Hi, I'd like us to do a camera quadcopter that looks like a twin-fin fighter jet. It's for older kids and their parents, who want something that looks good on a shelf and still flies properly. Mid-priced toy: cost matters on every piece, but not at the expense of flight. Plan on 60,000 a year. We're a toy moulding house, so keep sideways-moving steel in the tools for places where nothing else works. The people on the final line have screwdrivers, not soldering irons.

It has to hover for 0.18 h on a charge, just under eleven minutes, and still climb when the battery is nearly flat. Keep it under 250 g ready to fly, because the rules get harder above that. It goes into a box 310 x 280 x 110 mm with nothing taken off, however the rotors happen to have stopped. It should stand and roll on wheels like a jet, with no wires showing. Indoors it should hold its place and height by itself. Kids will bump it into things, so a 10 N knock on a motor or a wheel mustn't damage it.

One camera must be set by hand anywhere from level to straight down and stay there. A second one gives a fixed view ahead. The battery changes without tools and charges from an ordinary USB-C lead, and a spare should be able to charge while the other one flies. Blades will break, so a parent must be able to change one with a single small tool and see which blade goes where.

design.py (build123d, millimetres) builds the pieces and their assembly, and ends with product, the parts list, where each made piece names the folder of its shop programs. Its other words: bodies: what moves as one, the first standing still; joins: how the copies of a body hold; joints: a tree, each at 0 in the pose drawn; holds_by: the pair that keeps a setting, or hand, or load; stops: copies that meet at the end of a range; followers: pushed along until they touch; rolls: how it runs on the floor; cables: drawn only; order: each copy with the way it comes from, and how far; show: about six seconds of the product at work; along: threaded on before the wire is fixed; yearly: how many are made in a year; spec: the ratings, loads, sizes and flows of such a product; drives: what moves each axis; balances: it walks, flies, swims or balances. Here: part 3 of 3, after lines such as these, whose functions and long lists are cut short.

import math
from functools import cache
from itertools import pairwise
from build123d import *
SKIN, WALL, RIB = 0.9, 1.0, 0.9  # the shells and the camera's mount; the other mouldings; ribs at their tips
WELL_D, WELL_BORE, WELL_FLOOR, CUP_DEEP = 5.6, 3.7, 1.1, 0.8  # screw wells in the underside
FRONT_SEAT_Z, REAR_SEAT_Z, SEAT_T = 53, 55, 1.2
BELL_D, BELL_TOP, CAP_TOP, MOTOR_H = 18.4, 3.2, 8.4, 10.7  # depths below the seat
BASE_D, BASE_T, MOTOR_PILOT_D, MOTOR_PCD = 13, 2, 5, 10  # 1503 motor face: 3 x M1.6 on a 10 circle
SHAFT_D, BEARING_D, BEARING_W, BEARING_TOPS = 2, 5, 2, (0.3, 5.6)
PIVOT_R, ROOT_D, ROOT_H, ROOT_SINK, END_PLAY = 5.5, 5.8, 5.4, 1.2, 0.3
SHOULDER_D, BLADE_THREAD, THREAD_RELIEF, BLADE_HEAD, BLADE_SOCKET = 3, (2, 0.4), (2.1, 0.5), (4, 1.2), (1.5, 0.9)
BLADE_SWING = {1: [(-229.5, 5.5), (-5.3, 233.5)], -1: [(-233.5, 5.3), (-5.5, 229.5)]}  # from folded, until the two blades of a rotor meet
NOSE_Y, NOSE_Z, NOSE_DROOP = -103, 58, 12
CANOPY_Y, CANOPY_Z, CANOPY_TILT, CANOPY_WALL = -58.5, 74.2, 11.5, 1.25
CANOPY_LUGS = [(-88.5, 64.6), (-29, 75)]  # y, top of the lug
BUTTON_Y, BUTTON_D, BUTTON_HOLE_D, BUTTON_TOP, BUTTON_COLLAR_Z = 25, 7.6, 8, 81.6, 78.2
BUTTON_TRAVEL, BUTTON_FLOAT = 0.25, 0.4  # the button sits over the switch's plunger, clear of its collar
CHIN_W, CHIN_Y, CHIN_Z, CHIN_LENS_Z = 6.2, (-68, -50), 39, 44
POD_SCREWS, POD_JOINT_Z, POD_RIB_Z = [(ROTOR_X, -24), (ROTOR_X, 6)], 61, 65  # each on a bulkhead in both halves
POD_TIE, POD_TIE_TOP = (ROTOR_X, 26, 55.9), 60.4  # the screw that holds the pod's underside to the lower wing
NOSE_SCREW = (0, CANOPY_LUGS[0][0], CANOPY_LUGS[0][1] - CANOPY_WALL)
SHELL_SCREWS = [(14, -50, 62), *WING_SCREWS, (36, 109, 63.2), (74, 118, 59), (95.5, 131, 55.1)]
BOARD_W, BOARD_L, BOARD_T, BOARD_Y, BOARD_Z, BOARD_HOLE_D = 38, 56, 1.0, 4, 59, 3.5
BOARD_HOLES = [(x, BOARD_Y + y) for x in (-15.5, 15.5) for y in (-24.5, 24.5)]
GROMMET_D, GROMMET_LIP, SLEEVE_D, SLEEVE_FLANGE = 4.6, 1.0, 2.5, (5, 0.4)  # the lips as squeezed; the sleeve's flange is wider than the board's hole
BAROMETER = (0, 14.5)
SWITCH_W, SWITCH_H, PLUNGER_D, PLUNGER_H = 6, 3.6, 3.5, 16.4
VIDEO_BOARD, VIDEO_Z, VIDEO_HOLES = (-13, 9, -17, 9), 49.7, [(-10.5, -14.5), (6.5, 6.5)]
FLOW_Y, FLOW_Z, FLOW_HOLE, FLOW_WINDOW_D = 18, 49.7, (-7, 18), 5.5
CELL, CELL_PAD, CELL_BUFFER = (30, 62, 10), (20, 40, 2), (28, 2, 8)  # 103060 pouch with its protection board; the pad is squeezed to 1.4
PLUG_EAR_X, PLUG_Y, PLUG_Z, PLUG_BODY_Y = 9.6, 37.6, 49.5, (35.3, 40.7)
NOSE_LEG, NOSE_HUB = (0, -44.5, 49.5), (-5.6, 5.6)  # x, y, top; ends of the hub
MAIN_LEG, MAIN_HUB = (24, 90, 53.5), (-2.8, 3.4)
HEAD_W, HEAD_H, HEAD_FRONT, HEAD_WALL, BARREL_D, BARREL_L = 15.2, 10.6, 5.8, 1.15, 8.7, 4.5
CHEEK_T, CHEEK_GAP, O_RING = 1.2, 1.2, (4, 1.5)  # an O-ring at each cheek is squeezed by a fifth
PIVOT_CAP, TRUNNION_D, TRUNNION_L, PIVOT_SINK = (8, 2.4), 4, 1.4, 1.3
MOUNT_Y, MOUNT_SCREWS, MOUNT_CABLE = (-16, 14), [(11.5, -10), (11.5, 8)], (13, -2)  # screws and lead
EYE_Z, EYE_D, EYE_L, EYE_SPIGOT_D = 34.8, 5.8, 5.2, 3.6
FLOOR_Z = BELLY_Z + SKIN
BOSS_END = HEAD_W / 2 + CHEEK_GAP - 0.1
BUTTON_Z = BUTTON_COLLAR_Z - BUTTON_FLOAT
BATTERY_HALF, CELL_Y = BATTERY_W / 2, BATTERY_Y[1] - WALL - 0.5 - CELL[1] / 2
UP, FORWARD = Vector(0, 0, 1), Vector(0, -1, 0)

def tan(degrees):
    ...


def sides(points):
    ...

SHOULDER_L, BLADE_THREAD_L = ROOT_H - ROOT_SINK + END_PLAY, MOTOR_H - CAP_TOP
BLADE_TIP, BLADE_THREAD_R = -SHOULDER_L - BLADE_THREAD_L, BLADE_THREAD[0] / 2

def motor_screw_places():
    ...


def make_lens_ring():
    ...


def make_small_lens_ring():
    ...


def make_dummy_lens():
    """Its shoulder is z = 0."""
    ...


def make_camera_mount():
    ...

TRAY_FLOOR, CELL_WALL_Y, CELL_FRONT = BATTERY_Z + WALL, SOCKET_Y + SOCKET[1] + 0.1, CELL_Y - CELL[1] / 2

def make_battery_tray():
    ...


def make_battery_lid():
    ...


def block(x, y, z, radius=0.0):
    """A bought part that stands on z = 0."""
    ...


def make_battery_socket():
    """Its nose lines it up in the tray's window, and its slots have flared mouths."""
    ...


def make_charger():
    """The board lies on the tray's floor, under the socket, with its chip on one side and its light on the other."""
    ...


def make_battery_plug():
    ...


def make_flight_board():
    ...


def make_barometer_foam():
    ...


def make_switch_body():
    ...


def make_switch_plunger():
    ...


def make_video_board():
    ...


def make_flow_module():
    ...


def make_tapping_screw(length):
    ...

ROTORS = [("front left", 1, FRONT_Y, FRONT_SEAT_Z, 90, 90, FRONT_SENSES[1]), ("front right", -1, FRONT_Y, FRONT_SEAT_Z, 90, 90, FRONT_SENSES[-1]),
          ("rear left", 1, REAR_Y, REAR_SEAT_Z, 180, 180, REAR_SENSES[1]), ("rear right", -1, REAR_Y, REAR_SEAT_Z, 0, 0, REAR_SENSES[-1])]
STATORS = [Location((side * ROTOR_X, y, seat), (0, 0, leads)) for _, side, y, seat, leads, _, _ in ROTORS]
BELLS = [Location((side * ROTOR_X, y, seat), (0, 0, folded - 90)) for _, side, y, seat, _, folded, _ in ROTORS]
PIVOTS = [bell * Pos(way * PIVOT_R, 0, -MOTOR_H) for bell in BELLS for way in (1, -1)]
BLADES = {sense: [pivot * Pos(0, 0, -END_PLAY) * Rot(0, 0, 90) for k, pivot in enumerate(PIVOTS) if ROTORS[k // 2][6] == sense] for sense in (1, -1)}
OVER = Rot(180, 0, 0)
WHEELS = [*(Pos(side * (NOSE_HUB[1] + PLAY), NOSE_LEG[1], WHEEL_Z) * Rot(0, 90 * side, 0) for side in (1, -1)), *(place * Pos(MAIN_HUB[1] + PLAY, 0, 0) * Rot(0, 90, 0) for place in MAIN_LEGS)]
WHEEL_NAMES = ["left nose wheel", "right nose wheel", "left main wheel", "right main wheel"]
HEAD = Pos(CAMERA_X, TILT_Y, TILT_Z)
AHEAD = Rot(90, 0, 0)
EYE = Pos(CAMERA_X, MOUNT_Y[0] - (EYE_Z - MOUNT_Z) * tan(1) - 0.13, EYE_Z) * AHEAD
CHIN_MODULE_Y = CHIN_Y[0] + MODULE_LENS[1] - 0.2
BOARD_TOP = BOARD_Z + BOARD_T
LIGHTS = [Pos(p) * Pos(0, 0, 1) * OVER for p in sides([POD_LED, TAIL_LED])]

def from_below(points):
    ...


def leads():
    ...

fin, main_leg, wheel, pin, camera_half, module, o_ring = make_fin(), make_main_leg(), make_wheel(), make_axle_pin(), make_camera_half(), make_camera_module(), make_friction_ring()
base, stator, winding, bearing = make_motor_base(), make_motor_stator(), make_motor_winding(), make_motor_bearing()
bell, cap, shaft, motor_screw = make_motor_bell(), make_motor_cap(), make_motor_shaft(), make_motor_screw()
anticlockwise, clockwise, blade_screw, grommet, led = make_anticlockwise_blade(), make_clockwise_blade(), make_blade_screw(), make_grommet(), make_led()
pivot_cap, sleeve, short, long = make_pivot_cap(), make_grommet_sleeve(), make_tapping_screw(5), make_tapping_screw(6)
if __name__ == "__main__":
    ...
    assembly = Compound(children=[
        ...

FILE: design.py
        *[place * stator for place in STATORS],  # Motor stator
        *[place * winding for place in STATORS],  # Motor winding
        *[place * Pos(0, 0, -top) * bearing for place in STATORS for top in BEARING_TOPS],  # Motor bearing
        *[place * bell for place in BELLS],  # Motor bell
        *[place * cap for place in BELLS],  # Motor cap
        *[place * shaft for place in BELLS],  # Motor shaft
        *[place * Pos(x, y, SEAT_T) * motor_screw for place in STATORS for x, y in motor_screw_places()],  # Motor screw
        *[place * anticlockwise for place in BLADES[1]],  # Anticlockwise blade
        *[place * clockwise for place in BLADES[-1]],  # Clockwise blade
        *[place * Pos(0, 0, -SHOULDER_L) * OVER * blade_screw for place in PIVOTS],  # Blade screw
        Location() * make_camera_mount(),  # Camera mount-1
        *[HEAD * Rot(0, turn, 0) * camera_half for turn in (0, 180)],  # Camera half
        HEAD * Pos(0, HEAD_WALL + 0.05 - HEAD_FRONT, 0) * AHEAD * module,  # Camera module-1
        Pos(0, CHIN_MODULE_Y, CHIN_LENS_Z) * AHEAD * module,  # Camera module-2
        HEAD * Pos(0, -HEAD_FRONT - BARREL_L, 0) * AHEAD * make_lens_ring(),  # Lens ring-1
        EYE * make_dummy_lens(),  # Dummy lens-1
        EYE * Pos(0, 0, EYE_L) * make_small_lens_ring(),  # Small lens ring-1
        *[HEAD * Rot(0, 90 * side, 0) * Pos(0, 0, (HEAD_W + CHEEK_GAP) / 2) * o_ring for side in (1, -1)],  # Friction ring
        *[HEAD * Rot(0, 90 * side, 0) * Pos(0, 0, BOSS_END) * pivot_cap for side in (1, -1)],  # Pivot cap
        Pos(0, BOARD_Y, BOARD_Z) * make_flight_board(),  # Flight board-1
        *[Pos(x, y, BOARD_Z) * grommet for x, y in BOARD_HOLES],  # Grommet
        *[Pos(x, y, BOARD_Z) * sleeve for x, y in BOARD_HOLES],  # Grommet sleeve
        Pos(*BAROMETER, BOARD_TOP) * make_barometer_foam(),  # Barometer foam-1
        Pos(0, BUTTON_Y, BOARD_TOP) * make_switch_body(),  # Power switch-1
        Pos(0, BUTTON_Y, BOARD_TOP) * make_switch_plunger(),  # Switch plunger-1
        Pos(0, 0, VIDEO_Z) * make_video_board(),  # Video board-1
        Pos(0, FLOW_Y, FLOW_Z) * make_flow_module(),  # Flow sensor-1
        *[place * led for place in LIGHTS],  # Light
        Location() * make_battery_plug(),  # Battery plug-1
        Location() * make_battery_tray(),  # Battery tray-1
        Location() * make_battery_lid(),  # Battery lid-1
        Location() * make_battery_socket(),  # Battery socket-1
        Location() * make_charger(),  # Charger-1
        Pos(0, CELL_Y, TRAY_FLOOR) * block(*CELL, 2),  # Cell-1
        Pos(0, CELL_Y, TRAY_FLOOR + CELL[2]) * block(*CELL_PAD),  # Cell pad-1
        Pos(0, CELL_FRONT - CELL_BUFFER[1] / 2, TRAY_FLOOR + 0.5) * block(*CELL_BUFFER),  # Cell buffer-1
        *[place * short for place in from_below(sides(SHELL_SCREWS))],  # Shell screw
        from_below([NOSE_SCREW])[0] * long,  # Nose screw-1
        *[place * short for place in from_below(sides([POD_TIE, *((*p, POD_JOINT_Z) for p in POD_SCREWS)]))],  # Pod screw
        Pos(0, CANOPY_LUGS[1][0], CANOPY_LUGS[1][1] - CANOPY_WALL) * OVER * short,  # Canopy screw-1
        *[Pos(x, y, z + WELL_FLOOR) * long for x, y, z in [NOSE_LEG, *sides([MAIN_LEG])]],  # Leg screw
        *[Pos(x, y, BOARD_TOP + GROMMET_LIP + SLEEVE_FLANGE[1]) * make_tapping_screw(8) for x, y in BOARD_HOLES],  # Board screw
        *[Pos(x, y, z + 0.8) * short for x, y, z in [*((*p, VIDEO_Z) for p in VIDEO_HOLES), (*FLOW_HOLE, FLOW_Z)]],  # Module screw
        *[Pos(p) * short for p in sides([(PLUG_EAR_X, PLUG_Y, PLUG_Z + WALL)])],  # Plug screw
        *[Pos(x, y, FLOOR_Z) * short for x, y in MOUNT_SCREWS],  # Mount screw
        *[HEAD * Rot(0, 90 * side, 0) * Pos(0, 0, BOSS_END + TRUNNION_L + PIVOT_CAP[1] - PIVOT_SINK) * long for side in (1, -1)],  # Pivot screw
    ])


# ---------------------------------------------------------------- Product

def copies(name, *numbers):
    return [f"{name}-{n}" for n in numbers]


def first(name, count):
    return copies(name, *range(1, count + 1))


def made(name, material, finish, **more):
    return {name: {"folder": name.lower().replace(" ", "_"), "material": material, "finish": finish, **more}}


def put(what, way, travel, **more):
    return {"put": what, "from": list(way), "travel": travel, **more}


def threads(size, places, top, bottom, male=False):
    return [{"male": male, "d": size[0], "pitch": size[1], "from": [x, y, top], "to": [x, y, bottom]} for x, y in places]


GREY, BLACK = "#b4b8bd plastic", "#1e1f21 plastic"
MOTOR = "1503 brushless outrunner motor 4500 KV 3.7 V 4 A (6 A peak), 0.16 ohm, 9 slots 12 poles, two 2x5x2 ball bearings, 24 AWG leads with plug"
MOTOR_THREAD = (1.6, 0.35)
SWITCH = "tact switch 6 x 6 x 20, 1.6 N, 12 V 50 mA"
DOWN, AFT = -UP, -FORWARD
BLADE_NAMES = [f"{'Anticlockwise' if r[6] > 0 else 'Clockwise'} blade-{2 * sum(q[6] == r[6] for q in ROTORS[:k]) + i}" for k, r in enumerate(ROTORS) for i in (1, 2)]
BLADE_JOINTS = [f"{r[0]} blade {i}" for r in ROTORS for i in (1, 2)]
BLADE_RANGES = [list(swing) for r in ROTORS for swing in BLADE_SWING[r[6]]]
UPPER_BLADES = [BLADE_NAMES[2 * k + (r[6] < 0)] for k, r in enumerate(ROTORS)]
SPREAD = {name: (-90, 90)[k % 2] for k, name in enumerate(BLADE_JOINTS)}


def motor(n):
    return [*(f"Motor {part}-{n}" for part in ("base", "stator", "winding", "bell", "cap", "shaft")), *copies("Motor bearing", 2 * n - 1, 2 * n)]


def motor_steps(n):
    return [put(motor(n), DOWN, 15), put(copies("Motor screw", 3 * n - 2, 3 * n - 1, 3 * n), UP, 15)]


def wheel_steps(n, side):
    return [put([f"Wheel-{n}"], (side, 0, 0), 10), put([f"Axle pin-{n}"], (side, 0, 0), 12)]


def spin(turns):
    return {f"{r[0]} rotor": 360 * turns * r[6] for r in ROTORS}


product = {
    "name": "Jet-styled camera quadcopter",
    "yearly": 60000,
    "pieces": {
        **made("Lower shell", "ABS", "#2b2d31 plastic"), **made("Upper shell", "ABS", GREY), **made("Left pod underside", "ABS", GREY), **made("Right pod underside", "ABS", GREY),
        **made("Nose cone", "ABS", BLACK), **made("Canopy", "PC", "#17181a plastic"), **made("Fin", "ABS", GREY), **made("Power button", "ABS", GREY),
        **made("Nose leg", "PA6-GF30", BLACK), **made("Main leg", "PA6-GF30", BLACK), **made("Wheel", "PP", BLACK), **made("Axle pin", "cold-heading steel C10C", "blackened steel"),
        **made("Anticlockwise blade", "PA6", BLACK), **made("Clockwise blade", "PA6", BLACK),
        **made("Blade screw", "bolt steel 23MnB4", "blackened steel", threads=threads(BLADE_THREAD, [(0, 0)], -SHOULDER_L, BLADE_TIP, True)),
        **made("Camera mount", "ABS", BLACK), **made("Camera half", "ABS", BLACK), **made("Pivot cap", "ABS", BLACK),
        **made("Lens ring", "ABS", "chrome"), **made("Small lens ring", "ABS", "chrome"), **made("Dummy lens", "ABS", BLACK),
        **made("Battery tray", "ABS", BLACK), **made("Battery lid", "ABS", BLACK), **made("Flight board", "FR4", "green"),

        "Motor base": {"bought": MOTOR, "material": "aluminium", "finish": "dark grey paint", "grams": 0.8, "threads": threads(MOTOR_THREAD, motor_screw_places(), 0, -BASE_T)},
        "Motor stator": {"bought": MOTOR, "material": "electrical steel", "finish": "blackened steel", "grams": 1.6},
        "Motor winding": {"bought": MOTOR, "material": "copper", "finish": "copper", "grams": 1.2},
        "Motor bearing": {"bought": MOTOR, "material": "steel", "finish": "steel", "grams": 0.17},
        "Motor bell": {"bought": MOTOR, "material": "steel", "finish": "chrome", "grams": 2.1},
        "Motor cap": {"bought": MOTOR, "material": "aluminium", "finish": "black paint", "grams": 1.1, "threads": threads(BLADE_THREAD, [(PIVOT_R, 0), (-PIVOT_R, 0)], THREAD_RELIEF[1] - MOTOR_H, -CAP_TOP)},
        "Motor shaft": {"bought": MOTOR, "material": "steel", "finish": "steel", "grams": 0.3},
        "Camera module": {"bought": "camera module 8 x 8, 1080p, 2.8 V, with lens and lead", "finish": "#20242e plastic", "grams": 0.6},
        "Friction ring": {"bought": "ORING 4x1.5", "material": "rubber NBR"},
        "Grommet sleeve": {"bought": "flanged brass spacer 1.8 x 2.5 x 3, flange 5 x 0.4", "material": "brass", "finish": "brass"},
        "Grommet": {"bought": "silicone damping grommet 2.5 x 4.6 for a 3.5 hole in a 1 mm board", "material": "silicone", "finish": "blue rubber", "grams": 0.04},
        "Barometer foam": {"bought": "self-adhesive open-cell foam cap 4.6 x 4.6 x 3", "material": "foam", "finish": "black rubber", "grams": 0.01},
        "Power switch": {"bought": SWITCH, "finish": "steel", "grams": 0.22},
        "Switch plunger": {"bought": SWITCH, "finish": "black plastic", "grams": 0.2},
        "Video board": {"bought": "Wi-Fi video transmitter module 2.4 GHz, 3.7 V 1 W, two camera inputs", "finish": "blue plastic", "grams": 2.5},
        "Flow sensor": {"bought": "optical flow sensor module 2.8 V 0.1 W", "finish": "black plastic", "grams": 0.7},
        "Light": {"bought": "LED 3", "finish": "clear"},
        "Battery plug": {"bought": "battery blade connector, 2 keyed poles 25 A, plug with ears and 18 AWG leads", "finish": "black plastic", "grams": 1.3},
        "Battery socket": {"bought": "battery blade receptacle, 2 keyed poles 25 A", "finish": "black plastic", "grams": 1},
        "Charger": {"bought": "lithium charger module, USB-C 5 V in, 4.2 V 1 A out, with charge light and thermistor input", "finish": "blue plastic", "grams": 0.9},
        "Cell": {"bought": "lithium polymer pouch cell 103060 3.7 V 1800 mAh 15C with protection board, 25 A fuse and thermistor", "finish": "aluminium", "grams": 33},
        "Cell pad": {"bought": "self-adhesive foam pad 20 x 40 x 2", "material": "foam", "finish": "black rubber", "grams": 0.1},
        "Cell buffer": {"bought": "self-adhesive foam pad 28 x 8 x 2", "material": "foam", "finish": "black rubber", "grams": 0.03},
        "Motor screw": {"bought": "washer-head screw M1.6x3, head 4.4, with nylon patch", "material": "steel", "finish": "zinc steel", "threads": threads(MOTOR_THREAD, [(0, 0)], 0, -3, True)},
        **{f"{name} screw": {"bought": "TAPPING 1.7x5"} for name in ("Shell", "Pod", "Canopy", "Module", "Plug", "Mount")},
        **{f"{name} screw": {"bought": "TAPPING 1.7x6"} for name in ("Nose", "Leg", "Pivot")},
        "Board screw": {"bought": "TAPPING 1.7x8"},
    },
    "bodies": {
        "frame": ["Lower shell-1"],
        **{f"{r[0]} rotor": [f"Motor bell-{n}", f"Motor cap-{n}", f"Motor shaft-{n}", *copies("Blade screw", 2 * n - 1, 2 * n)] for n, r in enumerate(ROTORS, 1)},
        **{joint: [name] for joint, name in zip(BLADE_JOINTS, BLADE_NAMES)},
        **{name: [f"Wheel-{n}"] for n, name in enumerate(WHEEL_NAMES, 1)},
        "camera": [*first("Camera half", 2), "Camera module-1", "Lens ring-1", *first("Pivot screw", 2), *first("Pivot cap", 2), *first("Friction ring", 2)],
        "button": ["Power button-1"],
        "plunger": ["Switch plunger-1"],
    },
    "joins": [
        *([fin, "Upper shell-1", "glue"] for fin in first("Fin", 2)),
        *([f"Axle pin-{n}", leg, "press"] for n, leg in enumerate(["Nose leg-1", "Nose leg-1", "Main leg-1", "Main leg-2"], 1)),
        ["Camera half-1", "Camera half-2", "glue"], ["Lens ring-1", "Camera half-1", "glue"], ["Dummy lens-1", "Camera mount-1", "glue"], ["Small lens ring-1", "Dummy lens-1", "glue"],
        ["Camera module-2", "Lower shell-1", "glue"], *([f"Light-{n}", shell, "glue"] for n, shell in enumerate(["Left pod underside-1", "Right pod underside-1", "Lower shell-1", "Lower shell-1"], 1)),
        ["Power switch-1", "Flight board-1", "solder"], ["Barometer foam-1", "Flight board-1", "glue"],
        ["Nose cone-1", "Lower shell-1", "glue"],  # a dab of cement on the rib keeps it until the upper shell traps it
        ["Cell pad-1", "Cell-1", "glue"], ["Cell buffer-1", "Cell-1", "glue"], ["Battery lid-1", "Battery tray-1", "weld"],  # by ultrasound; the pack is changed as a whole
        ["Battery tray-1", "Lower shell-1", "snap"],
    ],
    "joints": [
        *({"name": f"{r[0]} rotor", "type": "hinge", "on": "frame", "moves": f"{r[0]} rotor", "at": list(place.position), "axis": [0, 0, 1]} for r, place in zip(ROTORS, BELLS)),
        *({"name": name, "type": "hinge", "on": f"{ROTORS[k // 2][0]} rotor", "moves": name, "at": list(PIVOTS[k].position), "axis": [0, 0, 1], "range": BLADE_RANGES[k], "holds_by": "load"}
          for k, name in enumerate(BLADE_JOINTS)),
        *({"name": name, "type": "hinge", "on": "frame", "moves": name, "at": list(place.position), "axis": [1, 0, 0]} for name, place in zip(WHEEL_NAMES, WHEELS)),
        {"name": "camera tilt", "type": "hinge", "on": "frame", "moves": "camera", "at": list(HEAD.position), "axis": [1, 0, 0], "range": [0, 90], "holds_by": ["Friction ring-1", "Camera mount-1"]},
        {"name": "power button", "type": "slide", "on": "frame", "moves": "button", "at": [0, BUTTON_Y, BUTTON_Z], "axis": [0, 0, -1], "range": [-BUTTON_FLOAT, BUTTON_TRAVEL], "holds_by": "hand"},
        {"name": "switch", "type": "slide", "on": "frame", "moves": "plunger", "at": [0, BUTTON_Y, BOARD_TOP + SWITCH_H], "axis": [0, 0, -1], "range": [0, BUTTON_TRAVEL]},
    ],
    "followers": [{"joint": "switch", "between": ["Switch plunger-1", "Power button-1"], "toward": -1}],
    "stops": [
        *({"joint": name, "at": end, "between": [BLADE_NAMES[k], BLADE_NAMES[k ^ 1]]} for k, name in enumerate(BLADE_JOINTS) for end in BLADE_RANGES[k]),
        {"joint": "camera tilt", "at": 0, "between": ["Camera half-1", "Camera mount-1"]}, {"joint": "camera tilt", "at": 90, "between": ["Camera half-1", "Camera mount-1"]},
        {"joint": "power button", "at": -BUTTON_FLOAT, "between": ["Power button-1", "Upper shell-1"]}, {"joint": "power button", "at": BUTTON_TRAVEL, "between": ["Power button-1", "Switch plunger-1"]},
        {"joint": "switch", "at": BUTTON_TRAVEL, "between": ["Switch plunger-1", "Power switch-1"]},
    ],
    # Direct drive, 2.12 mN m an ampere above 0.25 A. A motor's loop has 0.23 ohm (winding, leads, plug, bridge), and all four share the pack's 0.033 ohm.
    # Hover at 211 g takes 6.1 mN m, 3.1 A and 7,950 rpm. With the cell's sag, full throttle gives 10.4 mN m at 5.2 A and 10,400 rpm from 4.2 V:
    # the rotors then lift 1.7 times the weight; 1.4 times from 3.7 V, and 1.3 times from 3.5 V, where the flight ends. Rated is the motor's 4 A, to which the flight board brings a held full throttle back
    "drives": [{"joint": f"{r[0]} rotor", "by": [f"Motor stator-{n}", f"Motor bell-{n}"], "rated": 0.0079, "peak": 0.0104, "speed": 62400} for n, r in enumerate(ROTORS, 1)],
    "balances": True,
    "rolls": {"along": [0, -1, 0], "wheels": [[name, f"Wheel-{n}"] for n, name in enumerate(WHEEL_NAMES, 1)]},
    # Rails. VBAT: the cell, 3.7 V, 9.5 A in hover and 21 A at most, by the blade connector and two 18 AWG leads to J1 and J2 of the flight board; pulling the battery isolates all.
    #   These leads are soldered to the board on the bench, and their loop leaves it free on its grommets; board and plug go in and come out together.
    #   The pack is charged outside the craft at 1 A, by its own USB-C charger, which has three leads to the cell: plus, minus and thermistor.
    #   VSW: VBAT through Q25, which the power key SW1 turns on and the processor holds, 0.5 A. +2V8: regulator U5 on VSW, 0.15 A.
    # Motors: front left, front right, rear left and rear right on J3 to J6 (Pico-Lock 2.0, keyed, 5 A with 24 AWG), three leads each, 2.5 A rms a lead in hover and 4.2 at most;
    #   each has a bridge of six MOSFETs and its own controller on VBAT (U6 to U9), which senses the back-EMF, and opens the bridge within 50 ms if a blocked rotor gives none.
    #   The handset's stop key, or a long press of the power key, ends their throttle signals, and they open all gates.
    # Lights: J7 to J10, two leads each, 10 mA. Video board: J11 (four pins: VSW, ground, serial pair), with a lead to each camera and its own antenna.
    # Flow sensor: J12 (five pins: +2V8, and I2C between two grounds).
    # On the board: inertial sensor U2, barometer U3, radio U4 with its wire antenna on J13. Both antennas end free.
    "cables": leads(),
    "order": [
        {"put": ["Lower shell-1"]},
        *motor_steps(3), *motor_steps(4),
        {"group": "nose gear", "steps": [{"put": ["Nose leg-1"]}, *wheel_steps(1, 1), *wheel_steps(2, -1)]}, put(["@nose gear"], DOWN, 10),
        {"group": "left gear", "steps": [{"put": ["Main leg-1"]}, *wheel_steps(3, 1)]}, put(["@left gear"], DOWN, 10),
        {"group": "right gear", "steps": [{"put": ["Main leg-2"]}, *wheel_steps(4, -1)]}, put(["@right gear"], DOWN, 10),
        put(first("Leg screw", 3), UP, 30),
        {"group": "camera head", "steps": [{"put": ["Camera half-1"]}, put(["Camera module-1"], (-1, 0, 0), 12), put(["Camera half-2"], (-1, 0, 0), 12), put(["Lens ring-1"], FORWARD, 6),
                                           put(["Friction ring-1"], (1, 0, 0), 5), put(["Friction ring-2"], (-1, 0, 0), 5)]},
        {"group": "camera unit", "steps": [{"put": ["Camera mount-1"]}, put(["Dummy lens-1"], FORWARD, 8), put(["Small lens ring-1"], FORWARD, 5), put(["@camera head"], FORWARD, 20),
                                           *(put([f"Pivot {part}-{n}"], (side, 0, 0), 10) for n, side in ((1, 1), (2, -1)) for part in ("cap", "screw"))]},
        put(["@camera unit"], DOWN, 20), put(first("Mount screw", 2), UP, 30),
        {"put": ["Camera module-2"], "path": [[0, 2, 0], [0, 0, 30]]},
        put(copies("Light", 3, 4), UP, 15),
        put(["Video board-1", "Flow sensor-1"], UP, 30), put(first("Module screw", 3), UP, 30),
        {"group": "controller", "steps": [{"put": ["Flight board-1"]}, put(["Power switch-1", "Switch plunger-1"], UP, 8), put(["Barometer foam-1"], UP, 8), put(first("Grommet", 4), UP, 8),
                                          put(first("Grommet sleeve", 4), UP, 8)]},
        put(["@controller", "Battery plug-1"], UP, 20), put([*first("Board screw", 4), *first("Plug screw", 2)], UP, 30),
        # The pods are screwed to the lower wing; then all leads are pressed into their notches and plugged in
        {"group": "left pod", "steps": [{"put": ["Left pod underside-1"]}, *motor_steps(1), put(["Light-1"], UP, 20)]}, put(["@left pod"], DOWN, 20),
        {"group": "right pod", "steps": [{"put": ["Right pod underside-1"]}, *motor_steps(2), put(["Light-2"], UP, 20)]}, put(["@right pod"], DOWN, 20),
        put(copies("Pod screw", 1, 2), DOWN, 25),
        put(["Nose cone-1"], (0, -tan(NOSE_DROOP), 1), 25), put(["Power button-1"], UP, 10),
        {"group": "top", "steps": [{"put": ["Upper shell-1"]}, put(["Canopy-1"], DOWN, 35), put(["Canopy screw-1"], DOWN, 30), put(first("Fin", 2), UP, 10)]},
        put(["@top"], UP, 45),
        put(["Nose screw-1", *first("Shell screw", 2 * len(SHELL_SCREWS))], DOWN, 35),
        put(copies("Pod screw", 3, 4, 5, 6), DOWN, 25),
        put(UPPER_BLADES, DOWN, 15), put([name for name in BLADE_NAMES if name not in UPPER_BLADES], DOWN, 15), put(first("Blade screw", 8), DOWN, 12),
        {"group": "battery", "steps": [{"put": ["Battery tray-1"]}, put(["Charger-1"], UP, 15), put(["Battery socket-1", "Cell-1"], UP, 15), put(["Cell pad-1", "Cell buffer-1"], UP, 12),
                                       put(["Battery lid-1"], UP, 8)]},
        put(["@battery"], AFT, 85),
    ],
    "show": [
        {"move": {"power button": BUTTON_TRAVEL}, "seconds": 0.3}, {"light": True, "seconds": 0.2}, {"move": {"power button": 0, "camera tilt": 60}, "seconds": 0.7},
        {"move": {**SPREAD, **spin(1)}, "seconds": 1.2},
        {"move": {**spin(9), "roll": 150, "camera tilt": 15}, "seconds": 3.6, "steady": True},
    ],
    "spec": {"grams": 175, "volts": 3.7, "watts": 35, "run_hours": 0.18, "size": [249, 276, 98]},
}
